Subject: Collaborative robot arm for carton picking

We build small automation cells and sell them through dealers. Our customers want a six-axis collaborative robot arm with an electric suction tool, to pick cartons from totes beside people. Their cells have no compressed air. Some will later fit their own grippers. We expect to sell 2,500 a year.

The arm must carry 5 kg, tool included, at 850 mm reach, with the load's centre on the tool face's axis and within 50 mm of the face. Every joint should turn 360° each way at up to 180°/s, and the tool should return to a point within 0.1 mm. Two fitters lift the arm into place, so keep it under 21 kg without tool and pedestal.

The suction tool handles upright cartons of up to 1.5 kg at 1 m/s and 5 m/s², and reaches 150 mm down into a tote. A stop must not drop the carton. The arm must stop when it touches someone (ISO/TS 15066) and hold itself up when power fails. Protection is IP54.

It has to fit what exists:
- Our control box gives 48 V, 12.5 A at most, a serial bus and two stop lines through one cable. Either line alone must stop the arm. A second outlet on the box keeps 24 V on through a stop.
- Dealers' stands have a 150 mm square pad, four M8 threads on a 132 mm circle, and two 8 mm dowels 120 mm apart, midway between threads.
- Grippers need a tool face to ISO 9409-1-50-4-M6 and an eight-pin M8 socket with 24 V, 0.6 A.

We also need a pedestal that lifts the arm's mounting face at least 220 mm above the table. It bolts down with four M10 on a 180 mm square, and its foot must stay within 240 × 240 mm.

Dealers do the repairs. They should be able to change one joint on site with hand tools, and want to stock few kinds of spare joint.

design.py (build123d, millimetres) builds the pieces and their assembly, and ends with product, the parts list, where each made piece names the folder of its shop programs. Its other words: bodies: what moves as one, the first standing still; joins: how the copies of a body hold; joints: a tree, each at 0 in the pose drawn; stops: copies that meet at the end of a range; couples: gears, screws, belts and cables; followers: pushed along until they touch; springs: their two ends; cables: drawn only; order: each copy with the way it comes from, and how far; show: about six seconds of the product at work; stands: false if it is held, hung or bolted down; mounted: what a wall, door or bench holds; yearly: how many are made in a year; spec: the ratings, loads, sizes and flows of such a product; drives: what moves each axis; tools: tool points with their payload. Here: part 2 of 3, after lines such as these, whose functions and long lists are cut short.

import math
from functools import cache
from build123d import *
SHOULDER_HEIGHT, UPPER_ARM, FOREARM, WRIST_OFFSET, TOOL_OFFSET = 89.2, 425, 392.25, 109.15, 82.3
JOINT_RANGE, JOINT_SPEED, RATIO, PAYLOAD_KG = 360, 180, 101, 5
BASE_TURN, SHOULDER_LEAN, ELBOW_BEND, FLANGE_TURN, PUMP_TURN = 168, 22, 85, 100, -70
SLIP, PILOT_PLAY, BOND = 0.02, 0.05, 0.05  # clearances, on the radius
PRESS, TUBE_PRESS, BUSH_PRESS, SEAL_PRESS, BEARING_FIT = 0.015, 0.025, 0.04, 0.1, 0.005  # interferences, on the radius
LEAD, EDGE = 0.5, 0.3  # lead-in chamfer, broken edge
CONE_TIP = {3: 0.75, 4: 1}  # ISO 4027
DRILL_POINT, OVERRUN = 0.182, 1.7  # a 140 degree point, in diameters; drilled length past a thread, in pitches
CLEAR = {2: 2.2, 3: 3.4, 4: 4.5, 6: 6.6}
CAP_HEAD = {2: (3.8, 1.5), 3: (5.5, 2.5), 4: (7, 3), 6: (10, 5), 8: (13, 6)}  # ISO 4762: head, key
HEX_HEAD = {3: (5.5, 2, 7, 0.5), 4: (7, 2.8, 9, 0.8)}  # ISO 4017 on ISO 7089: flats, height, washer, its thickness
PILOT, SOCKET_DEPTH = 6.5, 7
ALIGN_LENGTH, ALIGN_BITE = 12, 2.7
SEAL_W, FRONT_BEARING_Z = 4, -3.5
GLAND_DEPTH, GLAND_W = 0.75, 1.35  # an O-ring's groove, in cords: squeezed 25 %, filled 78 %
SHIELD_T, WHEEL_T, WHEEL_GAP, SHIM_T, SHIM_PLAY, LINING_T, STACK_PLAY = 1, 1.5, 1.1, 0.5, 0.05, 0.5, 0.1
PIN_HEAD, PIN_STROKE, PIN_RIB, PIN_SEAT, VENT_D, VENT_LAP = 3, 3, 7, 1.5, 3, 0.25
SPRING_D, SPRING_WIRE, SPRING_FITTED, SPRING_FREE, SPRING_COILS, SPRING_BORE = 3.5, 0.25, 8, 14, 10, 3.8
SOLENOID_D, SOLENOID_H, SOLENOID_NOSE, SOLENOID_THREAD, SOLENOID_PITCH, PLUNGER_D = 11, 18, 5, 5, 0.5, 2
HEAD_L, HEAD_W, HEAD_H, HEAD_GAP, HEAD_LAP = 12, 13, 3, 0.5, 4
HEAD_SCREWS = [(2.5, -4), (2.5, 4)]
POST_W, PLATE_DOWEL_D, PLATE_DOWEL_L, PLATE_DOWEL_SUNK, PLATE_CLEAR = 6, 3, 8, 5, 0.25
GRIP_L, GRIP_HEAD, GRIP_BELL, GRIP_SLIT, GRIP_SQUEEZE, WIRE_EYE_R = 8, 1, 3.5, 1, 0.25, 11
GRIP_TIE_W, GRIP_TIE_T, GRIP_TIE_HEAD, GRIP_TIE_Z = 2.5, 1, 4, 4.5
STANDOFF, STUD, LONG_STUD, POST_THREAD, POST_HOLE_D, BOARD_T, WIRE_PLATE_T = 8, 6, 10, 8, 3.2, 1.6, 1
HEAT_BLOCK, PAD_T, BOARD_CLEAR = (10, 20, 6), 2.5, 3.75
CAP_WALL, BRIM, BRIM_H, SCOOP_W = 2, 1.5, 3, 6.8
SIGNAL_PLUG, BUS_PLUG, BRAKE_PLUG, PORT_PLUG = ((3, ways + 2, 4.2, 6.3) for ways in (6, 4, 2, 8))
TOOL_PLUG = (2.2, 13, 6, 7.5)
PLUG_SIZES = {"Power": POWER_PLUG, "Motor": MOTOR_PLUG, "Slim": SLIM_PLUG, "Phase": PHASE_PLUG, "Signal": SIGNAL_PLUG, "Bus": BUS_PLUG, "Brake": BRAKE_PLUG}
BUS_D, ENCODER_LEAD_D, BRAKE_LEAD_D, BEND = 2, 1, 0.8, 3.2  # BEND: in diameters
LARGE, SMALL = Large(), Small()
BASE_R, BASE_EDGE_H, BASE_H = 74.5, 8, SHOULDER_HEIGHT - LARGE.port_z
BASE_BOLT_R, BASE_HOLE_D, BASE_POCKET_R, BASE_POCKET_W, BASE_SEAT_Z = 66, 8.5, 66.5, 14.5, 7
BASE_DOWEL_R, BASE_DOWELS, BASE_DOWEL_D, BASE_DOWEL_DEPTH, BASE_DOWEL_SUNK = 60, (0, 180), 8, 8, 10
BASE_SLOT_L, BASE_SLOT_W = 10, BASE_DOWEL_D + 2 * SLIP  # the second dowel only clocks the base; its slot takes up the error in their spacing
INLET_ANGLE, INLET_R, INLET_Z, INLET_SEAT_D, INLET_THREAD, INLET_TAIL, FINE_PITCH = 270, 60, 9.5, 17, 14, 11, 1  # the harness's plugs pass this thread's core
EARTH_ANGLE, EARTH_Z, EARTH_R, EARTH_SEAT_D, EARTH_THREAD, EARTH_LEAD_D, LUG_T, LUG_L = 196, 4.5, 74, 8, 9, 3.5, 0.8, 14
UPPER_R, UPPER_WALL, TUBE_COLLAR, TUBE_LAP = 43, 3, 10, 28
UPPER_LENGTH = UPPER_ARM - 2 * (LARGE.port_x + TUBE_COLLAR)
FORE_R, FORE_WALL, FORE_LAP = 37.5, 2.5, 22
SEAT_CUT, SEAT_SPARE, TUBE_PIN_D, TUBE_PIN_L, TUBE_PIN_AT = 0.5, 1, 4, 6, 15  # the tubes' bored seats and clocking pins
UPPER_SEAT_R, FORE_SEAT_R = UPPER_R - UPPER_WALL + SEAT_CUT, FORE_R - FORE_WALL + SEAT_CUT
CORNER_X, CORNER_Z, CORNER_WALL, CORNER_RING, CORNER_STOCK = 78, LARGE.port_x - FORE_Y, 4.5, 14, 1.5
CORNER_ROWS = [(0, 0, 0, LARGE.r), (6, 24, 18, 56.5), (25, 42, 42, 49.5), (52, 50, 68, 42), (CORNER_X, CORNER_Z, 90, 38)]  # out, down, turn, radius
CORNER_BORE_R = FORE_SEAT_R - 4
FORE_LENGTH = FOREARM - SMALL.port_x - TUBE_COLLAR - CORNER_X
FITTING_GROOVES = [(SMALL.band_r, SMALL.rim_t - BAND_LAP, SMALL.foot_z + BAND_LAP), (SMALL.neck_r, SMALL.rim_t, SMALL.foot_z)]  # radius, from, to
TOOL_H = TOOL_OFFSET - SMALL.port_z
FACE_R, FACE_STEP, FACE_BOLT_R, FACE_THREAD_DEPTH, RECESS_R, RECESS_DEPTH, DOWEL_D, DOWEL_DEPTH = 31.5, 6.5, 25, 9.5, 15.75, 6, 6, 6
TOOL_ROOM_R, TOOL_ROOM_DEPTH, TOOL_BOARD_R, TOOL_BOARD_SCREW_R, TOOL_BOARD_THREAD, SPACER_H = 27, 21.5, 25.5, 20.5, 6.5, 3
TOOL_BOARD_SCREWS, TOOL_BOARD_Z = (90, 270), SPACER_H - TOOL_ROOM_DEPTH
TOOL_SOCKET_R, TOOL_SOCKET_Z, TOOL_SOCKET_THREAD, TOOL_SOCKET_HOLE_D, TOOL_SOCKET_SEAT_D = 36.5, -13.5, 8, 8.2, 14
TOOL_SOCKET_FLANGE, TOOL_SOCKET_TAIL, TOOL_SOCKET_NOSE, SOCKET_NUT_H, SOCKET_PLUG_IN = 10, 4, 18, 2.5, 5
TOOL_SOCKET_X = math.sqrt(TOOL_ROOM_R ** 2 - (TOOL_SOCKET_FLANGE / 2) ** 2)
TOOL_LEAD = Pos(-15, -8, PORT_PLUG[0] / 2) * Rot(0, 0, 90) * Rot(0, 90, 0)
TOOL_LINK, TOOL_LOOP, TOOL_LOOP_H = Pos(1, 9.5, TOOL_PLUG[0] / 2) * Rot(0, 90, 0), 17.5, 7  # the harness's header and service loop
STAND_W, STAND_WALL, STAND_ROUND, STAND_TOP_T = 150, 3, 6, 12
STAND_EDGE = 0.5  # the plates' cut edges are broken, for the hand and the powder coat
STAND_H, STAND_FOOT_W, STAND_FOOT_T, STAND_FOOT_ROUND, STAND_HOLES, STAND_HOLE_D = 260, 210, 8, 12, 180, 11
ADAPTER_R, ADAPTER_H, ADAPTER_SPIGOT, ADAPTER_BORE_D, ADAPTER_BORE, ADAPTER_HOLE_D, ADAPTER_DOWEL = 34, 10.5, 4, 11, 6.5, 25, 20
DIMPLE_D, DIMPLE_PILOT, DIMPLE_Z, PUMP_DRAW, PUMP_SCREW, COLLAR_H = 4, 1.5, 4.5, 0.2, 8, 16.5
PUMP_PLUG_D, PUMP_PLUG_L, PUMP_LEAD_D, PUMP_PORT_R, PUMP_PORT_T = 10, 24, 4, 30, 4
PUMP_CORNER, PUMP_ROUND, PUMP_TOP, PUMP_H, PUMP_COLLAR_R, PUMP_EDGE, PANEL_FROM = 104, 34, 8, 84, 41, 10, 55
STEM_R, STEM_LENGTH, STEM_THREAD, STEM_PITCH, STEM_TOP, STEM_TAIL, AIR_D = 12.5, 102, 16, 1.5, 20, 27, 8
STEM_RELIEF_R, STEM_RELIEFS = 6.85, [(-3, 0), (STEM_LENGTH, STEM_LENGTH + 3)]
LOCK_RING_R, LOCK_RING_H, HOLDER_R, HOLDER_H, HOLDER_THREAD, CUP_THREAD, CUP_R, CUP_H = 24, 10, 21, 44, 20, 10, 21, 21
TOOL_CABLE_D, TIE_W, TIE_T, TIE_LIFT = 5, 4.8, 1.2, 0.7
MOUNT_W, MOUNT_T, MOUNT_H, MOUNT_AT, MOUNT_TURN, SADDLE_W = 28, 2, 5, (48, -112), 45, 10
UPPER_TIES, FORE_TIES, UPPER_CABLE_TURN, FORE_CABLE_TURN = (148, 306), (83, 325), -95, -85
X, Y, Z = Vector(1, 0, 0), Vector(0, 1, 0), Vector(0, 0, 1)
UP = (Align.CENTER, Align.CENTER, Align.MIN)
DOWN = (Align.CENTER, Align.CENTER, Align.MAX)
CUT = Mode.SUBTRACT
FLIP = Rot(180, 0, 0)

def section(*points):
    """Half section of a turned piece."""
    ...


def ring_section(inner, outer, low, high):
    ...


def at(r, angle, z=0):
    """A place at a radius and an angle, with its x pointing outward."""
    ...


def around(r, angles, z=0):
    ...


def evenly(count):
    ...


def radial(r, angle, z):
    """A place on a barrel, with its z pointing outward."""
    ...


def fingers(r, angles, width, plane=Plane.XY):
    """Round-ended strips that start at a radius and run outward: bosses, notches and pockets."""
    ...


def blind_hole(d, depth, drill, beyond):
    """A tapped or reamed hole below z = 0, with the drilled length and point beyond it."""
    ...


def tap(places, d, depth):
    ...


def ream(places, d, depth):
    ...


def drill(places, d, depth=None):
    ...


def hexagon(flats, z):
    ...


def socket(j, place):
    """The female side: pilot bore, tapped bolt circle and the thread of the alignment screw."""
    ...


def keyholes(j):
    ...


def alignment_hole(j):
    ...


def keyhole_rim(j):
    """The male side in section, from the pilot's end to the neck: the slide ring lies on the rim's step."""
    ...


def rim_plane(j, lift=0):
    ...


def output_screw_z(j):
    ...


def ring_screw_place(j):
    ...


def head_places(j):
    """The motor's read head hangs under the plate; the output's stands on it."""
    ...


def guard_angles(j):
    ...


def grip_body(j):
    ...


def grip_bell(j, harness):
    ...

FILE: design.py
def make_wire_grip(j, harness):
    """A slit rubber bush at its free size, one at each end of the length that twists. The wires go in sideways; the wire tube's bore, or the wire plate and a tie,
    close the slit by half, and so clamp them with about 20 N of hold. They leave through a bell mouth."""
    body, bell = grip_body(j), grip_bell(j, harness)
    with BuildPart() as grip:
        add(body)
        add(bell, mode=CUT)
        with BuildSketch(Plane.XY.offset(-GRIP_HEAD)):
            Circle(BUS_D / 2)
            with Locations((0, -harness.lane), (0, harness.lane)):
                Circle(harness.wire_d / 2)
            with Locations((0, -harness.lane)):
                Rectangle(GRIP_SLIT, 2 * j.tube_r, align=(Align.CENTER, Align.MIN))
        extrude(amount=GRIP_L, mode=CUT)
    return grip.part


def make_grip_tie(j):
    with BuildPart() as tie:
        Cylinder(j.tube_bore + GRIP_TIE_T, GRIP_TIE_W)
        with Locations((-j.tube_bore - (GRIP_TIE_T + GRIP_TIE_HEAD) / 2, 0)):
            Box(GRIP_TIE_HEAD, GRIP_TIE_HEAD, GRIP_TIE_HEAD)
        Hole(j.tube_bore)
    return tie.part


def plug_nose(size, play):
    """One corner is cut off, so that the plug goes in one way only."""
    with BuildSketch(Plane.XY.offset(1)) as nose:
        Rectangle(size[0] - 1 - play, size[1] - 1 - play)
        chamfer(nose.vertices().sort_by_distance((9, 9, 0))[0], 0.8)
    return nose.sketch


def make_header(size):
    with BuildPart() as header:
        Box(*size[:3], align=UP)
        extrude(plug_nose(size, 0), size[2], mode=CUT)
    return header.part


def make_plug(size):
    with BuildPart() as plug:
        extrude(plug_nose(size, -0.02), size[2] - 1)
        with Locations((0, 0, size[2])):
            Box(*size[:2], size[3] - size[2], align=UP)
    return plug.part


# ================================================================ links
def base_profile():
    j = LARGE
    return [(BASE_R, 0, LEAD), (BASE_R, BASE_EDGE_H), (j.r, BASE_H - 1), (j.r, BASE_H), (j.pilot_r, BASE_H, LEAD), (j.pilot_r, 0, LEAD)]


def make_base_bracket():
    with BuildPart() as base:
        revolve(section(*base_profile()), Axis.Z)
        socket(LARGE, Pos(0, 0, BASE_H))
        extrude(fingers(BASE_POCKET_R, evenly(4), BASE_POCKET_W, Plane.XY.offset(BASE_SEAT_Z)), BASE_H, mode=CUT)
        drill(around(BASE_BOLT_R, evenly(4)), BASE_HOLE_D)
        ream([at(BASE_DOWEL_R, BASE_DOWELS[0]) * FLIP], BASE_DOWEL_D, BASE_DOWEL_DEPTH)
        with BuildSketch(), Locations(at(BASE_DOWEL_R, BASE_DOWELS[1])):
            SlotOverall(BASE_SLOT_L, BASE_SLOT_W)
        extrude(amount=BASE_DOWEL_DEPTH, mode=CUT)
        drill([radial(BASE_R, INLET_ANGLE, INLET_Z)], INLET_SEAT_D, BASE_R - INLET_R)
        drill([radial(INLET_R, INLET_ANGLE, INLET_Z)], INLET_THREAD, INLET_R - LARGE.pilot_r + 1)
        drill([radial(BASE_R + 1, EARTH_ANGLE, EARTH_Z)], EARTH_SEAT_D, BASE_R + 1 - EARTH_R)
        tap([radial(EARTH_R, EARTH_ANGLE, EARTH_Z)], 4, EARTH_THREAD)
    return base.part


def make_earth_lug():
    """A ring terminal; its barrel lies along +y."""
    with BuildPart() as lug:
        Cylinder(EARTH_SEAT_D / 2 - 0.2, LUG_T, align=UP)
        with Locations((0, LUG_L / 2, LUG_T)):
            Box(3, LUG_L, LUG_T / 2, align=DOWN)
        with Locations((0, LUG_L - 4, LUG_T + 1.8)):
            Cylinder(2, 8, rotation=(90, 0, 0))
        Hole(CLEAR[4] / 2)
    return lug.part


def make_panel_connector(d, length, collar, nose):
    """A round connector with a threaded tail below z = 0."""
    with BuildPart() as connector:
        Cylinder(d / 2, length, align=DOWN)
        Cylinder(collar / 2, 2, align=UP)
        Cylinder(d / 2, nose, align=UP)
        drill([(0, 0, nose)], d - 2, 3)
    return connector.part


def make_tool_socket():
    """Fitted from inside with its lead and plug on. Its square flange lies in the round wall and cannot turn under the nut."""
    with BuildPart() as connector:
        Box(TOOL_SOCKET_FLANGE, TOOL_SOCKET_FLANGE, TOOL_SOCKET_TAIL / 2, align=DOWN)
        Cylinder(TOOL_SOCKET_THREAD / 2 - 1, TOOL_SOCKET_TAIL, align=DOWN)
        Cylinder(TOOL_SOCKET_THREAD / 2, TOOL_SOCKET_NOSE, align=UP)
        drill([(0, 0, TOOL_SOCKET_NOSE)], TOOL_SOCKET_THREAD - 2, 3)
    return connector.part


def make_socket_nut():
    with BuildPart() as nut:
        extrude(hexagon(TOOL_SOCKET_FLANGE + 1, 0), SOCKET_NUT_H)
        Hole(TOOL_SOCKET_THREAD / 2)
    return nut.part


def tube_profile(r, wall, length, lap):
    """Both ends are bored, so that the bond line doesn't hang on the drawn tube's tolerance."""
    seat, deep = r - wall + SEAT_CUT, lap + SEAT_SPARE
    return [(r, 0, EDGE), (r, length, EDGE), (seat, length, LEAD), (seat, length - deep), (r - wall, length - deep), (r - wall, deep), (seat, deep), (seat, 0, LEAD)]


def tube_pin_places(r, length):
    """A pin through each lap clocks the end piece while the glue cures, and catches it should the bond fail."""
    return [radial(r, 0, z) for z in (TUBE_PIN_AT, length - TUBE_PIN_AT)]


FLANGE_PIN, FITTING_PIN = radial(UPPER_SEAT_R, 0, TUBE_COLLAR + TUBE_PIN_AT), radial(FORE_SEAT_R, 180, TUBE_COLLAR + TUBE_PIN_AT)


def tube_pin_holes(places):
    drill([p * Pos(0, 0, 1) for p in places], TUBE_PIN_D - 2 * PRESS, TUBE_PIN_L + 1)


def make_arm_tube(r, wall, length, lap):
    with BuildPart() as tube:
        revolve(section(*tube_profile(r, wall, length, lap)), Axis.Z)
        tube_pin_holes(tube_pin_places(r, length))
    return tube.part


def tube_flange_profile():
    j, spigot, end = LARGE, UPPER_SEAT_R - BOND, TUBE_COLLAR + TUBE_LAP
    return [*keyhole_rim(j)[:3], (j.r, j.rim_t, 1), (UPPER_R + 3.5, j.rim_t), (UPPER_R + 1, j.rim_t + 2), (UPPER_R, TUBE_COLLAR),
            (spigot, TUBE_COLLAR), (spigot, end, 1), (UPPER_R - 7, end, LEAD), (UPPER_R - 7, -PILOT, LEAD)]


def make_tube_flange():
    with BuildPart() as flange:
        revolve(section(*tube_flange_profile()), Axis.Z)
        drill(around(LARGE.bolt_r, LARGE.bolts), CLEAR[LARGE.screw])
        alignment_hole(LARGE)
        tube_pin_holes([FLANGE_PIN])
    return flange.part


def corner_plane(out, down, turn):
    return Plane((out, 0, -down), X.rotate(Axis.Y, -turn), -Z.rotate(Axis.Y, -turn))


@cache
def corner_body(wall=0):
    """The reducing bend from the elbow's flange to the forearm or, with a wall, the room inside."""
    with BuildPart() as body:
        for out, down, turn, radius in CORNER_ROWS:
            with BuildSketch(corner_plane(out, down, turn)):
                Circle(CORNER_BORE_R if wall and out == CORNER_X else radius - wall)
        loft()
        if wall:
            split(bisect_by=Plane.XY.offset(-CORNER_RING), keep=Keep.BOTTOM)
    return body.part


CORNER_END = corner_plane(*CORNER_ROWS[-1][:3]).location
CORNER_SOCKET, CORNER_PIN = Rot(0, 0, 90), CORNER_END * radial(FORE_SEAT_R, 0, TUBE_PIN_AT)


def make_elbow_counterpart():
    outside, room, spigot = corner_body(), corner_body(CORNER_WALL), FORE_SEAT_R - BOND
    with BuildPart() as corner:
        add(outside)
        add(room, mode=CUT)
        Cylinder(LARGE.pilot_r - CORNER_STOCK, CORNER_RING, align=DOWN, mode=CUT)
        # The spigot that the forearm is bonded on
        revolve(CORNER_END * section((CORNER_BORE_R, 0), (spigot, 0), (spigot, FORE_LAP, LEAD), (CORNER_BORE_R, FORE_LAP)), Axis.Z.located(CORNER_END))
        tube_pin_holes([CORNER_PIN])
        socket(LARGE, CORNER_SOCKET)
    return corner.part


def wrist_fitting_profile():
    j, spigot, end = SMALL, FORE_SEAT_R - BOND, TUBE_COLLAR + FORE_LAP
    return [*keyhole_rim(j)[:3], (FORE_R, TUBE_COLLAR), (spigot, TUBE_COLLAR), (spigot, end, 1),
            (FORE_R - 5.5, end), (FORE_R - 5.5, TUBE_COLLAR + 2), (j.neck_r - 5.8, TUBE_COLLAR + 2, 1), (j.neck_r - 5.8, -PILOT, 1)]


def make_wrist_fitting():
    with BuildPart() as fitting:
        revolve(section(*wrist_fitting_profile()), Axis.Z)
        for floor, low, high in FITTING_GROOVES:
            revolve(ring_section(floor, SMALL.r, low, high), Axis.Z, mode=CUT)
        extrude(keyholes(SMALL), PILOT + SMALL.rim_t, mode=CUT)
        alignment_hole(SMALL)
        tube_pin_holes([FITTING_PIN])
    return fitting.part


def tool_flange_profile():
    j = SMALL
    return [(FACE_R - 0.01, -TOOL_H, LEAD), (FACE_R - 0.01, FACE_STEP - TOOL_H), (j.r, FACE_STEP - TOOL_H, 2), (j.r, 0, EDGE), (j.pilot_r, 0, LEAD), (j.pilot_r, -SOCKET_DEPTH),
            (TOOL_ROOM_R, -SOCKET_DEPTH), (TOOL_ROOM_R, -TOOL_ROOM_DEPTH), (0, -TOOL_ROOM_DEPTH), (0, RECESS_DEPTH - TOOL_H), (RECESS_R, RECESS_DEPTH - TOOL_H), (RECESS_R, -TOOL_H, LEAD)]


def make_tool_flange():
    with BuildPart() as flange:
        revolve(section(*tool_flange_profile()), Axis.Z)
        socket(SMALL, Pos())
        tap([p * FLIP for p in around(FACE_BOLT_R, evenly(4), -TOOL_H)], 6, FACE_THREAD_DEPTH)
        ream([at(FACE_BOLT_R, 0, -TOOL_H) * FLIP], DOWEL_D, DOWEL_DEPTH)
        tap(around(TOOL_BOARD_SCREW_R, TOOL_BOARD_SCREWS, -TOOL_ROOM_DEPTH), 3, TOOL_BOARD_THREAD)
        drill([radial(SMALL.r, 0, TOOL_SOCKET_Z)], TOOL_SOCKET_SEAT_D, SMALL.r - TOOL_SOCKET_R)
        drill([radial(SMALL.r, 0, TOOL_SOCKET_Z)], TOOL_SOCKET_HOLE_D, SMALL.r - TOOL_ROOM_R + 1)
    return flange.part


def make_tool_board():
    with BuildPart() as board:
        with BuildSketch():
            Circle(TOOL_BOARD_R)
            with Locations((TOOL_SOCKET_X, 0)):
                RectangleRounded(2 * TOOL_SOCKET_TAIL + 1, TOOL_SOCKET_FLANGE + 2, 1, mode=CUT)
        extrude(amount=BOARD_T)
        drill(around(TOOL_BOARD_SCREW_R, TOOL_BOARD_SCREWS), POST_HOLE_D)
    return board.part


# ================================================================ pedestal
def make_pedestal_top():
    with BuildPart() as top:
        with BuildSketch():
            RectangleRounded(STAND_W, STAND_W, STAND_ROUND)
        extrude(amount=STAND_TOP_T)
        chamfer(top.edges().group_by(Axis.Z)[-1], STAND_EDGE)
        drill(around(BASE_BOLT_R, evenly(4)), 8)
        drill(around(BASE_DOWEL_R, BASE_DOWELS), BASE_DOWEL_D - 2 * PRESS)
    return top.part


def make_pedestal_column():
    with BuildPart() as column:
        with BuildSketch():
            RectangleRounded(STAND_W, STAND_W, STAND_ROUND)
            offset(amount=-STAND_WALL, mode=CUT)
        extrude(amount=STAND_H - STAND_TOP_T - STAND_FOOT_T)
    return column.part


def make_pedestal_foot():
    with BuildPart() as foot:
        with BuildSketch():
            RectangleRounded(STAND_FOOT_W, STAND_FOOT_W, STAND_FOOT_ROUND)
        extrude(amount=STAND_FOOT_T)
        with GridLocations(STAND_HOLES, STAND_HOLES, 2, 2):
            Hole(STAND_HOLE_D / 2)
        chamfer(foot.edges().group_by(Axis.Z)[-1], STAND_EDGE)
    return foot.part


# ================================================================ suction tool
def make_tool_adapter():
    """Mates ISO 9409-1-50-4-M6; the spigot's play takes up the error in the dowel's place.
    The dowel runs on into the pump's collar; three cone points bear off centre in its dimples, and draw the collar home"""
    with BuildPart() as adapter:
        revolve(section(*adapter_profile()), Axis.Z)
        drill(dimple_places(), DIMPLE_PILOT, DIMPLE_D / 2)
        with Locations(*dimple_places()):
            Cone(0, DIMPLE_D / 2, DIMPLE_D / 2, align=DOWN, mode=CUT)
        with Locations(*around(FACE_BOLT_R, evenly(4), ADAPTER_H)):
            CounterBoreHole(CLEAR[6] / 2, ADAPTER_BORE_D / 2, ADAPTER_BORE)
        drill([at(FACE_BOLT_R, 0)], DOWEL_D - 2 * PRESS)
    return adapter.part


def adapter_profile():
    return [(RECESS_R - PILOT_PLAY, -ADAPTER_SPIGOT, LEAD), (RECESS_R - PILOT_PLAY, 0), (ADAPTER_R - SLIP, 0, EDGE), (ADAPTER_R - SLIP, ADAPTER_H, LEAD), (ADAPTER_HOLE_D / 2, ADAPTER_H), (ADAPTER_HOLE_D / 2, -ADAPTER_SPIGOT)]


def dimple_places():
    return [radial(ADAPTER_R, angle + FLANGE_TURN - PUMP_TURN, DIMPLE_Z) for angle in evenly(3)]


def pump_screw_places():
    tip = ADAPTER_R - (DIMPLE_D - CONE_TIP[4]) / 2 + PUMP_DRAW
    return [radial(tip + PUMP_SCREW, angle, DIMPLE_Z + PUMP_DRAW) for angle in evenly(3)]


@cache
def pump_shell():
    with BuildPart() as shell:
        with BuildSketch(Plane.XY.offset(PUMP_TOP)) as outline:
            RegularPolygon(PUMP_CORNER, 3)
            fillet(outline.vertices(), PUMP_ROUND)
        extrude(amount=PUMP_H - PUMP_TOP)
        fillet(shell.edges().filter_by(Plane.XY), PUMP_EDGE)
    return shell.part


def pump_port_section():
    back = PUMP_H - PUMP_PORT_T
    return section((0, COLLAR_H), (STEM_R, COLLAR_H), (STEM_R, back), (PUMP_PORT_R, back), (PUMP_PORT_R, PUMP_H), (0, PUMP_H))


def make_pump_port():
    """The bought pump's aluminium port. It leads the stem's load up to the collar, and its wide face keeps thread sealant from the plastic cover"""
    with BuildPart() as port:
        revolve(pump_port_section(), Axis.Z)
        drill([(0, 0, PUMP_H)], STEM_THREAD, STEM_TOP + 2)
    return port.part


def make_pump():
    shell = pump_shell()
    with BuildPart() as pump:
        add(shell)
        split(bisect_by=Plane.YZ.offset(PANEL_FROM), keep=Keep.BOTTOM)
        Cylinder(PUMP_COLLAR_R, COLLAR_H, align=UP, mode=CUT)
        revolve(pump_port_section(), Axis.Z, mode=CUT)
        with Locations(radial(PUMP_CORNER / 2, 60, (PUMP_H + PUMP_TOP) / 2) * Pos(0, 8, 0)):  # the round key on its flank
            Cylinder(12, 2)
            Cylinder(8, 2, align=UP, mode=CUT)
    return pump.part


def make_pump_collar():
    """The bought pump's aluminium coupling."""
    with BuildPart() as collar:
        revolve(section((ADAPTER_R, 0.5, LEAD), (PUMP_COLLAR_R, 0.5, 1), (PUMP_COLLAR_R, COLLAR_H), (0, COLLAR_H), (0, ADAPTER_H), (ADAPTER_R, ADAPTER_H)), Axis.Z)
        drill([p * Pos(0, 0, 2) for p in pump_screw_places()], 4, PUMP_SCREW + 2)
        drill([at(FACE_BOLT_R, PUMP_TURN - FLANGE_TURN)], DOWEL_D + 2 * PILOT_PLAY)
    return collar.part


def make_pump_plug():
    r = PUMP_PLUG_D / 2
    with BuildPart() as plug:
        revolve(section((0, 0), (r, 0, EDGE), (r, PUMP_PLUG_L - 8), (PUMP_LEAD_D / 2 + 1, PUMP_PLUG_L), (0, PUMP_PLUG_L)), Axis.Z)
        drill([FLIP], TOOL_SOCKET_THREAD, SOCKET_PLUG_IN)
    return plug.part


def make_pump_panel():
    """The bought pump's control panel."""
    shell = pump_shell()
    with BuildPart() as panel:
        add(shell)
        split(bisect_by=Plane.YZ.offset(PANEL_FROM))
    return panel.part


def stem_profile():
    thread, end = STEM_THREAD / 2, STEM_LENGTH + STEM_TAIL
    return [(thread, -STEM_TOP, 1), (thread, 0), (STEM_R, 0, LEAD), (STEM_R, STEM_LENGTH, LEAD), (thread, STEM_LENGTH), (thread, end, 1), (AIR_D / 2, end), (AIR_D / 2, -STEM_TOP)]


def make_suction_stem():
    with BuildPart() as stem:
        revolve(section(*stem_profile()), Axis.Z)
        for low, high in STEM_RELIEFS:
            revolve(ring_section(STEM_RELIEF_R, STEM_THREAD / 2, low, high), Axis.Z, mode=CUT)
    return stem.part


def lock_ring_profile():
    return [(LOCK_RING_R, 0, 1.5), (LOCK_RING_R, LOCK_RING_H, 1.5), (STEM_THREAD / 2, LOCK_RING_H), (STEM_THREAD / 2, 0)]


def make_lock_ring():
    with BuildPart() as ring:
        revolve(section(*lock_ring_profile()), Axis.Z)
    return ring.part


def cup_holder_profile():
    return [(HOLDER_R - 5, 0, 1), (HOLDER_R - 5, 8), (HOLDER_R, 18), (HOLDER_R, HOLDER_H - 10), (HOLDER_R - 8, HOLDER_H), (0, HOLDER_H), (0, 0)]


def make_cup_holder():
    with BuildPart() as holder:
        revolve(section(*cup_holder_profile()), Axis.Z)
        add(FLIP * blind_hole(STEM_THREAD, HOLDER_THREAD, STEM_THREAD - STEM_PITCH, OVERRUN * STEM_PITCH), mode=CUT)
        Hole(CUP_THREAD / 2)
    return holder.part


def make_suction_cup():
    """A bellows cup on its threaded nipple."""
    r, nipple = CUP_R, CUP_THREAD / 2
    with BuildPart() as cup:
        revolve(section((2.5, -10), (nipple, -10), (nipple, 0), (9, 0), (9, 5), (r - 4, 9), (r - 4, 10.5), (r - 9, 13.5), (r, CUP_H - 1), (r, CUP_H),
                        (r - 2, CUP_H), (r - 12, 13.5), (r - 8, 10), (2.5, 6)), Axis.Z)
    return cup.part


def make_cable_tie(r):
    """Round a tube of radius r, with the tool's cable on its +x side."""
    reach = r + TOOL_CABLE_D / 2 + TIE_LIFT

    def loop(more):
        big, small = r + more, TOOL_CABLE_D / 2 + more + 0.1
        touch = X.rotate(Axis.Z, math.degrees(math.acos((big - small) / reach)))
        a, b = touch * big, X * reach + touch * small
        with BuildSketch() as sketch:
            with BuildLine():
                ThreePointArc(a, (-big, 0), (a.X, -a.Y))
                Line((a.X, -a.Y), (b.X, -b.Y))
                ThreePointArc((b.X, -b.Y), (reach + small, 0), b)
                Line(b, a)
            make_face()
        return sketch.sketch

    with BuildPart() as tie:
        extrude(loop(TIE_T), TIE_W / 2, both=True)
        extrude(loop(-SLIP), TIE_W, both=True, mode=CUT)
        with Locations((reach + TOOL_CABLE_D / 2 + 2.5, 0)):
            Box(4, 7, 7)
    return tie.part


def make_cable_mount():
    with BuildPart() as mount:
        with BuildSketch():
            RectangleRounded(MOUNT_W, MOUNT_W, MOUNT_T, rotation=MOUNT_TURN)
        extrude(amount=MOUNT_T)
        Box(SADDLE_W, SADDLE_W, MOUNT_H, align=UP)
        with Locations((0, 0, MOUNT_T)):
            Box(GRIP_TIE_W + 2 * SLIP, SADDLE_W, GRIP_TIE_T + SLIP, align=UP, mode=CUT)
    return mount.part


def make_mount_tie():
    """Through the mount's saddle, and over earth lead and standby cable."""
    low, high = MOUNT_T + GRIP_TIE_T + SLIP, MOUNT_H + EARTH_LEAD_D + TOOL_CABLE_D
    with BuildPart() as tie:
        with BuildSketch(Plane.YZ), Locations((0, (low + high) / 2)):
            RectangleRounded(SADDLE_W + 2 * GRIP_TIE_T, high - low + 2 * GRIP_TIE_T, GRIP_TIE_T)
            Rectangle(SADDLE_W, high - low, mode=CUT)
        extrude(amount=GRIP_TIE_W / 2, both=True)
        with Locations((0, 0, high)):
            Box(GRIP_TIE_HEAD, GRIP_TIE_HEAD, GRIP_TIE_HEAD, align=UP)
    return tie.part


# ================================================================ fasteners
def make_cap_screw(d, length):
    head, key = CAP_HEAD[d]
    with BuildPart() as screw:
        revolve(section((0, -length), (d / 2, -length, 0.12 * d), (d / 2, 0), (head / 2, 0), (head / 2, d, 0.1 * d), (0, d)), Axis.Z)
        extrude(hexagon(key, 0.45 * d), d, mode=CUT)
    return screw.part


def make_button_screw():
    with BuildPart() as screw:  # ISO 7380 M3x8
        revolve(section((0, -8), (1.5, -8, 0.36), (1.5, 0), (2.85, 0), (2.85, 0.3), (2.3, 1.05), (1.3, 1.65), (0, 1.65)), Axis.Z)
        extrude(hexagon(2, 0.65), 1, mode=CUT)
    return screw.part


def make_flange_screw(j):
    flats, high, washer, thick = HEX_HEAD[j.screw]
    with BuildPart() as screw:
        revolve(section((0, -j.bolt_length), (j.screw / 2, -j.bolt_length, 0.12 * j.screw), (j.screw / 2, -thick), (washer / 2, -thick), (washer / 2, 0), (0, 0)), Axis.Z)
        extrude(hexagon(flats, 0), high)
    return screw.part


def make_set_screw(d, length, cone=False):
    with BuildPart() as screw:
        revolve(section((0, -length), (d / 2, -length, (d - CONE_TIP[d]) / 2 if cone else 0.12 * d), (d / 2, 0), (0, 0)), Axis.Z)
        extrude(hexagon(d / 2, -0.39 * length), length, mode=CUT)
    return screw.part


def make_standoff(stud, high=STANDOFF):
    with BuildPart() as standoff:
        extrude(hexagon(5, 0), high)
        Cylinder(1.5, stud, align=DOWN)
        drill([(0, 0, high)], 3, STUD + 1)
    return standoff.part


def make_dowel(d, length):
    with BuildPart() as dowel:
        revolve(section((0, 0), (d / 2, 0, d / 10), (d / 2, length, d / 10), (0, length)), Axis.Z)
    return dowel.part


def frame(origin, x, z):
    return Plane(origin, x, z).location


def point(place, x=0, y=0, z=0):
    return (place * Pos(x, y, z)).position


def way(place, x=0, y=0, z=1):
    return (point(place, x, y, z) - place.position).normalized()


UPPER_WAY = Z.rotate(Axis.Y, SHOULDER_LEAN)
FORE_WAY = UPPER_WAY.rotate(Axis.Y, -ELBOW_BEND)
SHOULDER_AT = Vector(0, LARGE.port_x, STAND_H + SHOULDER_HEIGHT)
ELBOW_AT = SHOULDER_AT + UPPER_WAY * UPPER_ARM
WRIST_1_AT = ELBOW_AT + FORE_WAY * FOREARM + Y * (SMALL.port_z - CORNER_Z)
WRIST_2_AT = WRIST_1_AT + Y * SMALL.port_x - X * SMALL.port_z
WRIST_3_AT = WRIST_2_AT - X * SMALL.port_x - Z * SMALL.port_z
HOUSINGS = [frame(Z * (STAND_H + BASE_H), Y, Z), frame(SHOULDER_AT, UPPER_WAY, Y), frame(ELBOW_AT, -UPPER_WAY, Y),
            frame(WRIST_1_AT, -FORE_WAY, -Y), frame(WRIST_2_AT, -Y, X), frame(WRIST_3_AT, X, Z)]
SIZES = [LARGE] * 3 + [SMALL] * 3
PORTS = [housing * j.port for housing, j in zip(HOUSINGS, SIZES)]
BASE = at(0, BASE_TURN, STAND_H)
MOUNT = BASE * Pos(-STAND_W / 2, *MOUNT_AT) * Rot(0, -90, 0)
CORNER = frame(ELBOW_AT, FORE_WAY, Y)
TOOL = HOUSINGS[5] * Rot(0, 0, FLANGE_TURN)
TOOL_FACE, TOOL_BOARD_TOP = TOOL * Pos(0, 0, -TOOL_H) * FLIP, TOOL * Pos(0, 0, TOOL_BOARD_Z + BOARD_T)
PUMP = HOUSINGS[5] * at(0, PUMP_TURN, -TOOL_H) * FLIP
FLANGES = [BASE * Pos(0, 0, BASE_H), PORTS[0], CORNER * CORNER_SOCKET, PORTS[4], PORTS[5], TOOL]
# Each axis: its name, the link that carries its housing, the link that carries its flange
AXES = [("base", "turret", "foot"), ("shoulder", "upper arm", "turret"), ("elbow", "upper arm", "forearm"),
        ("wrist 1", "forearm", "inner wrist"), ("wrist 2", "inner wrist", "outer wrist"), ("wrist 3", "outer wrist", "hand")]
# Each axis's wire grip, and its turn in the flange
GRIPS = [("Large", INLET_ANGLE), ("Large", 0), ("Elbow", 90), ("Small", 0), ("Small", 0), ("Small", 90)]
LINKS = ["foot", "turret", "upper arm", "forearm", "inner wrist", "outer wrist", "hand"]

# ================================================================ where each copy sits, what holds it, and when it goes in
places, bodies = {}, {link: [] for link in LINKS}
joins, joints, couples, drives, stops, followers, springs, cables = ([] for _ in range(8))


def fit(piece, body, *where):
    """Places copies of a piece on a body, and gives their names."""
    known = places.setdefault(piece, [])
    names = [f"{piece}-{len(known) + k + 1}" for k in range(len(where))]
    known += where
    bodies.setdefault(body, []).extend(names)
    return names


def join(how, copies, other):
    joins.extend([copy, other[0], how] for copy in copies)


def put(copies, source, travel):
    return {"put": copies, "from": source, "travel": travel}


def twisted(group, flange, source, angle):
    """Screw heads pass through the keyholes, and a twist locks them."""
    return {**put(["@" + group], source, 40), "turn": {"at": flange.position, "axis": way(flange), "angle": angle}}

def build_module(k):
    """Fits one joint module. Gives the steps that build it on the bench, and those that close it on the arm."""
    (axis, link, flange_link), j, home, flange = AXES[k], SIZES[k], HOUSINGS[k], FLANGES[k]
    rotor_link, up, down, far = f"{axis} rotor", way(home), -way(home), j.top_z + 20

    def common(piece, *where, body=link):
        return fit(piece, body, *[home * p for p in where or [Pos()]])

    def fixed(piece, *where, body=link):
        return common(f"{j.name} {piece}", *where, body=body)

    def spinning(piece, *levels):
        return fixed(piece, *[Pos(0, 0, z) for z in levels], body=rotor_link)

    def output(piece, *where):
        return fit(f"{j.name} {piece}", flange_link, *[flange * p for p in where or [Pos()]])

    # Gear, shaft and motor
    housing, shaft, stator, rotor = fixed("housing"), spinning("input shaft"), fixed("stator", Pos(0, 0, j.stator_z)), spinning("rotor", j.stator_z)
    preload, rear_seal = fixed("preload spring", Pos(0, 0, j.rear_z + j.bearing_w)), fixed("shaft seal", Pos(0, 0, j.nose_z + SEAL_W) * FLIP)
    rear_outer, rear_inner = fixed("bearing outer ring", Pos(0, 0, j.rear_z)), spinning("bearing inner ring", j.rear_z)
    front_outer, front_inner = output("bearing outer ring", Pos(0, 0, FRONT_BEARING_Z)), spinning("bearing inner ring", FRONT_BEARING_Z)
    cam, flex_bearing, spline = spinning("wave cam"), spinning("flex bearing"), output("circular spline")
    gear = cam + flex_bearing + spline + output("inner race") + fixed("outer race") + fixed("flexspline")
    gear_screws = fixed("gear screw", *[p * FLIP for p in around(j.gear_bolt_r, evenly(j.gear_bolts), j.seat_z - j.ring_h)])
    output_flange, tube, front_seal = output("output flange"), output("wire tube"), output("shaft seal", Pos(0, 0, j.gear_z - SEAL_W))
    oring = output("O ring", Pos(0, 0, j.gear_z - GLAND_DEPTH * j.oring[1] / 2))
    brim_oring = fixed("brim O ring", Pos(0, 0, j.seat_z - GLAND_DEPTH * j.brim_oring[1] / 2))
    output_screws = output("gear screw", *[p * FLIP for p in around(j.output_bolt_r, evenly(j.output_bolts), output_screw_z(j))])
    join("glue", stator, housing)
    join("glue", rotor, shaft)
    join("press", rear_seal, housing)
    join("press", cam + rear_inner, shaft)
    join("glue", front_inner, shaft)  # retaining compound
    join("press", tube + front_seal, output_flange)
    join("glue", front_outer, output_flange)  # retaining compound

    pin_place = at(j.pin_r, j.pin_angle, j.deck_z)
    spring_place = pin_place * Pos(0, 0, -j.pin_shank - SPRING_FITTED)
    spring, pin = common("Brake spring", spring_place), common("Large brake pin" if j is LARGE else "Brake pin", pin_place, body=f"{axis} pin")
    solenoid = fixed("solenoid", at(j.solenoid_r, j.pin_angle, j.plate_top))
    plunger = fixed("plunger", at(j.solenoid_r, j.pin_angle, j.deck_z + PIN_HEAD), body=f"{axis} plunger")
    wheel = fixed("brake wheel", at(0, j.pin_angle + 180 / j.teeth, j.wheel_z), body=f"{axis} wheel")
    linings = [spinning("lining", z) for z in (j.wheel_z - LINING_T, j.wheel_z + WHEEL_T)]
    shims = [spinning("shim", z) for z in (j.shield_z + SHIELD_T, j.top_clip_z - SHIM_T)]
    lined = [{"group": f"{axis} {name} shim", "steps": [{"put": shim}, put(lining, side, 10)]} for name, shim, lining, side in zip(("lower", "upper"), shims, linings, (up, down))]
    stack = [spinning("circlip", j.clip_z), spinning("setting ring", j.clip_z + j.clip_t), spinning("wave washer", j.wave_z), spinning("shield disc", j.shield_z),
             [f"@{axis} lower shim"], wheel, [f"@{axis} upper shim"], spinning("circlip", j.top_clip_z)]
    for lining, shim in zip(linings, shims):
        join("glue", lining, shim)  # hot-cured phenolic film

    # Encoders, board and wire plate
    motor_ring, plate, bush = spinning("motor encoder ring", j.ring_z), fixed("mounting plate", Pos(0, 0, j.plate_z)), fixed("bush", Pos(0, 0, j.plate_top))
    dowels = common("Plate dowel", *around(j.post_r, j.dowel_posts, j.plate_z - PLATE_DOWEL_SUNK))
    guards = [put(fixed("wire guard", p), way(home * p, 1, 0, 0), 20) for p in around(0, guard_angles(j), j.plate_z)]
    heads = [common(piece, place) for piece, place in zip(("Motor read head", "Output read head"), head_places(j))]
    head_screws = [common("Read head screw", *[place * Pos(*screw, HEAD_H) for screw in HEAD_SCREWS]) for place in head_places(j)]
    block, pad = common("Heat block", at(*j.heat_at, j.plate_top)), common("Gap pad", at(*j.heat_at, j.plate_top + HEAT_BLOCK[2]))
    output_ring, ring_place = output("output encoder ring", Pos(0, 0, j.disc_z)), flange * Pos(0, 0, j.disc_z) * ring_screw_place(j)
    ring_screw = fit("Encoder set screw", flange_link, ring_place)
    tiers = [common(piece, *around(j.post_r, j.posts, z)) for piece, z in (
        ("Plate standoff", j.plate_top), ("Standoff", j.board_top), ("Tall standoff" if j is LARGE else "Standoff", j.cap_boss_z - j.top_standoff))]
    board, wire_plate = fixed("drive board", Pos(0, 0, j.board_z)), fixed("wire plate", Pos(0, 0, j.wire_plate_z))
    idle = "shaft" if axis == "elbow" else "wrist"  # the wrists' thinner wires plug into the fused outlet, and fit no other
    leads = sorted(j.plugs, key=lambda lead: lead == idle)
    headers = [common(f"{j.plug_kinds[lead]} header", at(*j.plugs[lead], j.board_top))[0] for lead in leads]
    plugs = [common(f"{j.plug_kinds[lead]} plug", at(*j.plugs[lead], j.board_top))[0] for lead in leads if lead != idle]
    gasket, cap = fixed("gasket", rim_plane(j).location * Pos(EDGE, 0)), fixed("cap")
    cap_screws = common("Cap screw", *around(j.post_r, j.posts, j.cap_boss_z + CAP_WALL))
    join("press", dowels, housing)
    join("glue", motor_ring, shaft)  # retaining compound
    join("press", bush, plate)  # and captive between its flange and the output ring
    join("glue", block, plate)  # thermal epoxy
    join("glue", pad, block)  # the pad's own tack
    join("solder", headers, board)
    joins.extend([plug, header, "press"] for plug, header in zip(plugs, headers))  # the contacts grip, and the wrists' power plugs also latch

    # The harness is clamped to the flange's side and to the housing's, and the turning mouth between is lined
    (grip, turn), eye = GRIPS[k], at(0, j.plugs["shaft"][1], j.wire_plate_z)
    tube_grip, plate_grip = fit(f"{grip} wire grip", flange_link, flange * at(0, turn, j.hub_z)), common(f"{grip} wire grip", eye)
    liner = fit("Tube liner" if j is LARGE else "Small tube liner", flange_link, flange * Pos(0, 0, j.tube_top) * FLIP)
    tie = fixed("grip tie", eye * Pos(0, 0, GRIP_TIE_Z))
    join("press", liner + tube_grip, tube)
    join("press", plate_grip, wire_plate)
    join("clamp", tie, plate_grip)

    near, beyond = sorted((link, flange_link), key=LINKS.index)
    line, pin_at = {"at": home.position, "axis": up}, (home * pin_place).position
    joints.extend([
        {"name": axis, "type": "hinge", "on": near, "moves": beyond, **line, "range": [-JOINT_RANGE, JOINT_RANGE]},
        {"name": rotor_link, "type": "hinge", "on": link, "moves": rotor_link, **line},
        {"name": f"{axis} slip", "type": "hinge", "on": rotor_link, "moves": f"{axis} wheel", **line, "holds_by": linings[0] + wheel},
        {"name": f"{axis} brake", "type": "slide", "on": link, "moves": f"{axis} plunger", "at": pin_at, "axis": up, "range": [0, PIN_STROKE]},
        {"name": f"{axis} pin", "type": "slide", "on": link, "moves": f"{axis} pin", "at": pin_at, "axis": up, "range": [0, PIN_STROKE]}])
    couples.append({"follows": rotor_link, "drive": axis, "ratio": RATIO if near == link else -RATIO, "between": flex_bearing + spline, "unit": True})
    drives.extend([{"joint": axis, "by": stator + rotor, "rated": j.rated, "peak": j.peak, "speed": JOINT_SPEED, "brake": True},
                   {"joint": f"{axis} brake", "by": solenoid + plunger, "rated": 0.9, "peak": 0.9, "speed": 150}])
    followers.append({"joint": f"{axis} pin", "between": pin + plunger, "toward": 1})
    stops.append({"joint": f"{axis} brake", "at": PIN_STROKE, "between": plunger + solenoid})
    springs.append({"copy": spring[0], "from": [link, point(home * spring_place)], "to": [f"{axis} pin", point(home * spring_place, z=SPRING_FITTED)]})

    bench = [
        {"put": housing}, put(dowels, up, far), put(preload, down, far), put(stator, up, far),
        # The bearing is pressed on by its inner ring, and slides into the housing; a sleeve over the shaft's collar drives the seal home
        {"group": f"{axis} shaft", "steps": [{"put": shaft}, put(rear_seal, up, far), put(rear_outer + rear_inner, up, far)]}, put([f"@{axis} shaft"], down, far),
        # The shaft's far end stands on an anvil while the cam is pressed on
        {"group": f"{axis} gear", "steps": [{"put": gear}, put(brim_oring, up, 10)]}, put([f"@{axis} gear"], down, far), put(gear_screws, down, far),
        {"group": f"{axis} flange", "steps": [{"put": output_flange}, *[put(copies, up, far) for copies in (tube, front_outer + front_inner, front_seal, oring)]]},
        put([f"@{axis} flange"], down, far), put(output_screws, down, far),
        *lined, *[put(copies, up, far) for copies in (rotor, spring, pin, *stack, motor_ring)],
        {"group": f"{axis} plate", "steps": [{"put": plate}, put(heads[0], down, 30), put(head_screws[0], down, 30), *guards,
                                             *[put(copies, up, 40) for copies in (bush, heads[1], head_screws[1], block, pad, solenoid + plunger)]]},
        *[put(copies, up, far) for copies in ([f"@{axis} plate"], tiers[0], output_ring)], put(ring_screw, way(ring_place), 6),
        {"group": f"{axis} board", "steps": [{"put": board}, put(headers, up, 20)]}, put([f"@{axis} board"], up, far), put(tiers[1], up, far),
        # The harness is threaded through the bare tube and wire plate; liner and grips then go round it, the grips at its two length marks
        put(liner, up, far), put(tube_grip, down, far), {"group": f"{axis} wire plate", "steps": [{"put": wire_plate}, put(plate_grip, down, 10)]},
        put([f"@{axis} wire plate"], up, far), {"put": tie, "in_place": "tied"}, put(tiers[2], up, far)]
    return {"group": axis, "steps": bench}, [put(copies, up, far) for copies in (plugs, gasket, cap, cap_screws)]


def flange_screws(j, place, link):
    seats = around(j.bolt_r, j.bolts, j.rim_t + HEX_HEAD[j.screw][3])
    return put(fit(f"{j.name} flange screw", link, *[place * p for p in seats]), way(place), 20)


def tube_screws(place):
    """Between the tube's two flanges, each group of five comes in from its side."""
    screws = flange_screws(LARGE, place, "upper arm")["put"]
    return [{"put": group, "path": [way(place) * 20, way(place, side, 0, 0) * 100]} for group, side in ((screws[:5], 1), (screws[5:], -1))]


def close_connection(j, place, link, banded=True):
    """The alignment screw, then slide ring and band over the screw gap."""
    screw = place * radial(j.pilot_r - ALIGN_BITE + ALIGN_LENGTH, j.align_angle, -PILOT / 2)
    rings = [fit(f"{j.name} {piece}", link, place * Pos(0, 0, j.band_z)) for piece in ("slide ring", "band") if banded]
    return [put(fit("Alignment screw", link, screw), way(screw), 15), *[{"put": ring, "in_place": "opened"} for ring in rings]]


def tube_pins(tube, place, r, length, link, ends):
    seats = [place * p for p in tube_pin_places(r, length)]
    pins = fit("Tube pin", link, *[p * Pos(0, 0, -TUBE_PIN_L) for p in seats])
    join("press", pins, tube)
    joins.extend([pin, end, "press"] for pin, end in zip(pins, ends))
    return [put([pin], way(seat), 15) for pin, seat in zip(pins, seats)]


def wire(d, finish, corners):
    """A cable through (link, point) corners, each rounded to a little over three diameters."""
    (first, start), (last, end) = corners[0], corners[-1]
    through = [[first, start, (corners[1][1] - start).normalized()]]
    for (_, before), (link, here), (_, after) in zip(corners, corners[1:], corners[2:]):
        come, go = (here - before).normalized(), (after - here).normalized()
        back = BEND * d * math.tan(math.radians(come.get_angle(go)) / 2)
        through += [[link, here - come * back, come], [link, here + go * back, go]] if back > 0.5 else [[link, here, (come + go).normalized()]]
    cables.append({"d": d, "finish": finish, "through": through + [[last, end, (end - corners[-2][1]).normalized()]]})


def run(k, lead, lane, *corners):
    """(r, z) corners in the plane of one of a module's plugs, a lane to the side of it."""
    plane = HOUSINGS[k] * Rot(0, 0, SIZES[k].plugs[lead][1])
    return [(AXES[k][1], point(plane, r, lane, z)) for r, z in corners]


def from_plug(k, lead, lane, d, r, *onward):
    """Up out of a plug, over to the radius r, and down. The port's bus cable passes over the power plug; what goes down the axis enters its grip straight."""
    j = SIZES[k]
    start, (top, over) = j.plugs[lead][0], (j.board_top + PLUG_SIZES[j.plug_kinds[name]][3] for name in (lead, "port"))
    crest = max(max(top, j.wire_plate_z + GRIP_L - GRIP_HEAD if r == 0 else 0) + BEND * d + 0.6, over + 2 * d if lead == "port bus" else 0)
    return run(k, lead, lane, (start, top), (start, crest), (r, crest), *onward)


def lay_harness():
    """48 V, bus cable and ground from board to board, side by side. They twist only between the two grips of each wire tube, where they are
    4 longer than the straight way."""
    for side, finish, plug in ((-1, "red rubber", ""), (0, "grey rubber", " bus"), (1, "black rubber", "")):
        large_d, small_d = (j.wire_d if side else BUS_D for j in (LARGE, SMALL))

        def to_port(k, d, lane):
            j = SIZES[k]
            return from_plug(k, "port" + plug, lane, d, j.way_r, (j.way_r, j.port_z), (j.port_x, j.port_z))

        def to_shaft(k, d, lane, coming):
            lead = "wrist" if side and AXES[k][0] == "elbow" else "shaft" + plug
            options = [from_plug(k, lead, s * lane, d, 0, (0, SIZES[k].wire_plate_z - 1)) for s in (1, -1)]
            return min(options, key=lambda corners: (corners[-1][1] - coming[-1][1]).length)[::-1]

        def onward_port(k, d, lane, coming):
            return min((to_port(k, d, s * lane) for s in (1, -1)), key=lambda corners: (corners[-1][1] - coming[-1][1]).length)[::-1]

        wide, narrow = side * LARGE.lane, side * SMALL.lane
        inlet = [("foot", point(BASE * Rot(0, 0, INLET_ANGLE), r, wide, z)) for r, z in ((INLET_R - INLET_TAIL, INLET_Z), (36, INLET_Z), (22, 2.5), (0, 2.5), (0, BASE_H))]
        corner = [("forearm", point(CORNER, x, narrow, z)) for x, z in ((CORNER_X, -CORNER_Z), (25, -CORNER_Z), (0, -25), (0, 0))]
        # A loop of 60 mm over the tool board lets the plug be mated before the flange goes on
        loop, end = TOOL_LOOP + narrow, point(TOOL_LINK, 0, narrow, TOOL_PLUG[3])
        tool = [("hand", point(TOOL_BOARD_TOP, *p)) for p in (end, (loop, end.Y, end.Z), (loop, 0, TOOL_LOOP_H), (loop, -loop, TOOL_LOOP_H), (-narrow, -loop, TOOL_LOOP_H),
                                                             (-narrow, -8, 3), (-narrow, 0, 3), (-narrow, 0, -TOOL_BOARD_Z))]
        for d, lane, first, second, k in ((large_d, wide, inlet, to_shaft, 0), (large_d, wide, to_port(0, large_d, wide), to_shaft, 1),
                                          (large_d, wide, to_port(1, large_d, wide), onward_port, 2),
                                          (small_d, narrow, onward_port(3, small_d, narrow, corner[::-1])[::-1] + corner, to_shaft, 2),
                                          (small_d, narrow, to_port(4, small_d, narrow), to_shaft, 3), (small_d, narrow, to_port(5, small_d, narrow), to_shaft, 4),
                                          (small_d, narrow, tool, to_shaft, 5)):
            wire(d, finish, first + second(k, d, lane, first))


def lay_module_leads(k):
    j, home, link = SIZES[k], HOUSINGS[k], AXES[k][1]
    coil_z = j.stator_z + j.stack + j.end_turn / 2
    for side, finish in ((-1, "yellow rubber"), (0, "blue rubber"), (1, "white rubber")):
        wire(j.phase_d, finish, from_plug(k, "motor", side * (j.phase_d + 0.2), j.phase_d, j.way_r, (j.way_r, coil_z), (j.stator_r - 2.4, coil_z)))
    for lead, z in (("motor encoder", j.plate_z - HEAD_H / 2), ("output encoder", j.plate_top + HEAD_H / 2)):
        wire(ENCODER_LEAD_D, "grey rubber", from_plug(k, lead, 0, ENCODER_LEAD_D, j.way_r + 1, (j.way_r + 1, z), (j.head_r + HEAD_L / 2, z)))
    coil, plug = at(j.pin_r, j.pin_angle, j.plate_top + SOLENOID_H).position, at(*j.plugs["brake"], j.board_top + BRAKE_PLUG[3]).position
    across = Vector(plug.X - coil.X, plug.Y - coil.Y).normalized()
    for side, finish in ((-0.55, "red rubber"), (0.55, "black rubber")):
        a, b = (p + Z.cross(across) * side for p in (coil + across * 4, plug))
        over = coil.Z + BEND * BRAKE_LEAD_D + 0.6
        wire(BRAKE_LEAD_D, finish, [(link, point(home, *p)) for p in (a, (a.X, a.Y, over), (b.X, b.Y, over), b)])


def build_arm():
    """Fits the links between the modules, and gives the order of assembly from the base outward."""
    modules, closing = zip(*[build_module(k) for k in range(6)])
    # Base
    inlet = BASE * radial(INLET_R, INLET_ANGLE, INLET_Z)
    foot, column, top = (fit(f"Pedestal {part}", "foot", at(0, BASE_TURN, z)) for part, z in (("foot", 0), ("column", STAND_FOOT_T), ("top", STAND_H - STAND_TOP_T)))
    dowels = fit("Base dowel", "foot", *[BASE * p for p in around(BASE_DOWEL_R, BASE_DOWELS, -BASE_DOWEL_SUNK)])
    join("weld", foot + top, column)  # MIG, all round
    join("press", dowels, top)
    order = [{"put": foot}, *[put(copies, Z, 30) for copies in (column, top, dowels, fit("Base bracket", "foot", BASE))], put(fit("Base connector", "foot", inlet), way(inlet), 40),
             put(fit("Base bolt", "foot", *[BASE * p for p in around(BASE_BOLT_R, evenly(4), BASE_SEAT_Z)]), Z, 40)]
    earth = BASE * radial(EARTH_R, EARTH_ANGLE, EARTH_Z) * Rot(0, 0, 180)
    order += [put(fit(piece, "foot", earth * Pos(0, 0, z)), way(earth), 20) for piece, z in (("Earth lug", 0), ("Earth screw", LUG_T))]
    cables.append({"d": EARTH_LEAD_D, "finish": "#d9d6a8 plastic", "through": [
        ["foot", point(earth, 0, LUG_L, LUG_T + 1.8), way(earth, 0, 1, 0)], ["foot", point(BASE, -STAND_W / 2 - 22, 22, -40), -Z],
        ["foot", point(MOUNT, z=MOUNT_H + EARTH_LEAD_D / 2), -Z - Y * 0.5], ["foot", point(BASE, -STAND_W / 2 - 3, 65, STAND_FOOT_T - STAND_H), -Z]]})
    for k in (0, 1):
        order += [flange_screws(LARGE, FLANGES[k], LINKS[k]), modules[k], twisted(AXES[k][0], FLANGES[k], way(FLANGES[k]), -LARGE.twist), *close_connection(LARGE, FLANGES[k], LINKS[k])]
    # Upper arm
    tube, ends = fit("Upper tube", "upper arm", PORTS[1] * Pos(0, 0, TUBE_COLLAR)), fit("Tube flange", "upper arm", *PORTS[1:3])
    join("glue", ends, tube)
    pins = tube_pins(tube, PORTS[1] * Pos(0, 0, TUBE_COLLAR), UPPER_R, UPPER_LENGTH, "upper arm", ends)
    order += [{"group": "upper tube", "steps": [{"put": tube}, put(ends[:1], -UPPER_WAY, 40), put(ends[1:], UPPER_WAY, 40), *pins]}, put(["@upper tube"], UPPER_WAY, 40),
              *tube_screws(PORTS[1]), *close_connection(LARGE, PORTS[1], "upper arm", False), modules[2], put(["@elbow"], UPPER_WAY, 40),
              *tube_screws(PORTS[2]), *close_connection(LARGE, PORTS[2], "upper arm", False)]
    # Forearm
    corner, tube, fitting = fit("Elbow counterpart", "forearm", CORNER), fit("Forearm tube", "forearm", CORNER * CORNER_END), fit("Wrist fitting", "forearm", PORTS[3])
    join("glue", corner + fitting, tube)
    pins = tube_pins(tube, CORNER * CORNER_END, FORE_R, FORE_LENGTH, "forearm", corner + fitting)
    order += [{"group": "forearm", "steps": [{"put": corner}, put(tube, FORE_WAY, 40), put(fitting, FORE_WAY, 40), *pins, flange_screws(LARGE, FLANGES[2], "forearm")]},
              twisted("forearm", FLANGES[2], -way(FLANGES[2]), LARGE.twist), *close_connection(LARGE, FLANGES[2], "forearm")]
    # Wrist
    for k in (3, 4, 5):
        modules[k]["steps"].append(flange_screws(SMALL, PORTS[k], LINKS[k]))
        order += [modules[k], twisted(AXES[k][0], PORTS[k], -way(PORTS[k]), SMALL.twist), *close_connection(SMALL, PORTS[k], LINKS[k])]
    # Tool flange
    flange, socket_place = fit("Tool flange", "hand", TOOL), TOOL * radial(TOOL_SOCKET_X, 0, TOOL_SOCKET_Z)
    board, board_top = fit("Tool board", "hand", TOOL * Pos(0, 0, TOOL_BOARD_Z)), TOOL_BOARD_TOP
    headers, plugs = (fit(f"Tool {part}", "hand", board_top * TOOL_LINK) + fit(f"Port {part}", "hand", board_top * TOOL_LEAD) for part in ("header", "plug"))
    feet = around(TOOL_BOARD_SCREW_R, TOOL_BOARD_SCREWS)
    join("solder", headers, board)
    joins.extend([plug, header, "press"] for plug, header in zip(plugs, headers))  # the contacts grip
    steps = [{"put": flange}, {"put": fit("Tool socket", "hand", socket_place), "path": [-way(socket_place) * (TOOL_SOCKET_NOSE + 4), Z * 30]},
             put(fit("Socket nut", "hand", TOOL * radial(TOOL_SOCKET_R, 0, TOOL_SOCKET_Z)), way(socket_place), 20),
             put(fit("Board spacer", "hand", *[TOOL * Pos(0, 0, -TOOL_ROOM_DEPTH) * p for p in feet]), Z, 30),
             {"group": "tool board", "steps": [{"put": board}, put(headers, Z, 20)]}, put(["@tool board"], Z, 30),
             put(fit("Tool board screw", "hand", *[board_top * p for p in feet]), Z, 40),
             *[{"put": [plug], "path": [way(board_top * seat) * 6, Z * 30]} for plug, seat in zip(plugs[::-1], (TOOL_LEAD, TOOL_LINK))], flange_screws(SMALL, TOOL, "hand")]
    order += [{"group": "tool flange", "steps": steps}, twisted("tool flange", TOOL, -Z, SMALL.twist), *close_connection(SMALL, TOOL, "hand"), *[step for steps in closing for step in steps]]
    # The socket's lead lies in a loop of 60 mm, so that it can also be plugged with the board lifted out
    loop = [*[point(board_top * TOOL_LEAD, z=PORT_PLUG[3] + out) for out in (0, 4)], point(board_top, -14, 13, 5.5), point(board_top, 10, 13, 5.5),
            *[point(socket_place, z=-TOOL_SOCKET_TAIL - out) for out in (7, 0)]]
    wire(ENCODER_LEAD_D, "grey rubber", [("hand", p) for p in loop])
    return order


def build_tool():
    dowel, adapter = fit("Dowel", "hand", TOOL_FACE * at(FACE_BOLT_R, 0, 0.5 - DOWEL_DEPTH)), fit("Tool adapter", "hand", TOOL_FACE)
    join("press", dowel, adapter)
    order = [{"group": "adapter", "steps": [{"put": adapter}, put(dowel, Z, 20)]}, put(["@adapter"], -Z, 20),
             put(fit("Adapter screw", "hand", *[TOOL_FACE * p for p in around(FACE_BOLT_R, evenly(4), ADAPTER_H - ADAPTER_BORE)]), -Z, 30),
             put([fit(piece, "hand", PUMP)[0] for piece in ("Vacuum pump", "Pump panel", "Pump collar", "Pump port")], -Z, 30),
             *[put(fit("Pump set screw", "hand", PUMP * p), way(PUMP * p), 12) for p in pump_screw_places()]]
    z = PUMP_H
    for piece, length in (("Suction stem", STEM_LENGTH), ("Lock ring", LOCK_RING_H), ("Cup holder", HOLDER_H), ("Suction cup", CUP_H)):
        order.append(put(fit(piece, "hand", PUMP * Pos(0, 0, z)), -Z, 40))
        z += length
    join("glue", ["Pump port-1", "Cup holder-1"], ["Suction stem-1"])  # anaerobic thread sealant, on metal only: it seals the air path and locks both threads
    # The pump's own lead, from the tool socket that turns with it
    plug, inlet = TOOL * radial(TOOL_SOCKET_X + TOOL_SOCKET_NOSE - SOCKET_PLUG_IN, 0, TOOL_SOCKET_Z), PUMP * radial(PUMP_CORNER / 2, 180, PUMP_H / 3)
    order.append(put(fit("Pump plug", "hand", plug), way(plug), 20))
    wire(PUMP_LEAD_D, "black rubber", [("hand", p) for p in (point(plug, z=PUMP_PLUG_L), point(plug, z=PUMP_PLUG_L + 16), point(inlet, 0, 12, 26), point(inlet, 0, 12, 0))])
    # The standby cable, tied along the outside of the arm, with a loop at the base, the elbow and the wrist
    upper = [frame(point(PORTS[1], z=along - LARGE.port_x), Y.rotate(Axis((0, 0, 0), UPPER_WAY), UPPER_CABLE_TURN), UPPER_WAY) for along in UPPER_TIES]
    fore = [frame(point(CORNER * CORNER_END, z=along - CORNER_X), Y.rotate(Axis((0, 0, 0), FORE_WAY), FORE_CABLE_TURN), FORE_WAY) for along in FORE_TIES]
    for piece, link, tube, where in (("Upper tie", "upper arm", "Upper tube-1", upper), ("Forearm tie", "forearm", "Forearm tube-1", fore)):
        ties = fit(piece, link, *where)
        join("clamp", ties, [tube])
        order.append({"put": ties, "in_place": "tied"})
    low, high = (point(p, UPPER_R + TOOL_CABLE_D / 2 + TIE_LIFT) for p in upper)
    near, far = (point(p, FORE_R + TOOL_CABLE_D / 2 + TIE_LIFT) for p in fore)
    pad, pad_tie = fit("Cable mount", "foot", MOUNT), fit("Mount tie", "foot", MOUNT)
    join("glue", pad, ["Pedestal column-1"])
    order += [put(pad, way(MOUNT), 20), {"put": pad_tie, "in_place": "tied"}]
    outlet = inlet * Pos(0, -14, 0)
    cables.append({"d": TOOL_CABLE_D, "finish": "dark grey rubber", "through": [
        ["foot", point(MOUNT, z=MOUNT_H + EARTH_LEAD_D + TOOL_CABLE_D / 2), way(BASE, 0, -1, -1)], ["foot", point(BASE, -STAND_W / 2 - 12, -55, -205), way(BASE, 0, -1, -0.4)],
        ["foot", point(BASE, -40, -STAND_W / 2 - 55, -190), way(BASE, 1, 0, 1.5)], ["foot", point(BASE, -55, -STAND_W / 2 - 25, -110), way(BASE, -1, 0.5, 1)],
        ["foot", point(BASE, -STAND_W / 2 - 14, -STAND_W / 2, -30), Z],
        ["upper arm", point(HOUSINGS[1], 0, 68, 55), UPPER_WAY + Y * 0.3], ["upper arm", point(HOUSINGS[1], 70, 64, 66), UPPER_WAY],
        ["upper arm", low, UPPER_WAY], ["upper arm", high, UPPER_WAY],
        ["upper arm", point(HOUSINGS[2], 68, -70, 62), UPPER_WAY + X * 0.8 - Y * 0.3], ["upper arm", point(HOUSINGS[2], 12, -102, 0), UPPER_WAY * 0.7 - Y],
        ["forearm", point(CORNER, -40, 38, -50), FORE_WAY + Z * 0.5 - Y * 0.5], ["forearm", point(CORNER, 15, 48, -68), FORE_WAY], ["forearm", near, FORE_WAY], ["forearm", far, FORE_WAY],
        ["forearm", point(HOUSINGS[3], -50, 62, 35), FORE_WAY + Y * 0.3], ["inner wrist", point(HOUSINGS[4], 35, -125, -45), Y * 0.7 - X + Z * 0.4],
        ["inner wrist", point(HOUSINGS[4], -45, -110, -120), Y - X * 0.4 - Z], ["outer wrist", point(HOUSINGS[5], -65, 115, 10), X * 0.3 - Z], ["hand", outlet.position, -way(outlet)]]})
    return order


order = build_arm() + build_tool()
lay_harness()
for index in range(6):
    lay_module_leads(index)
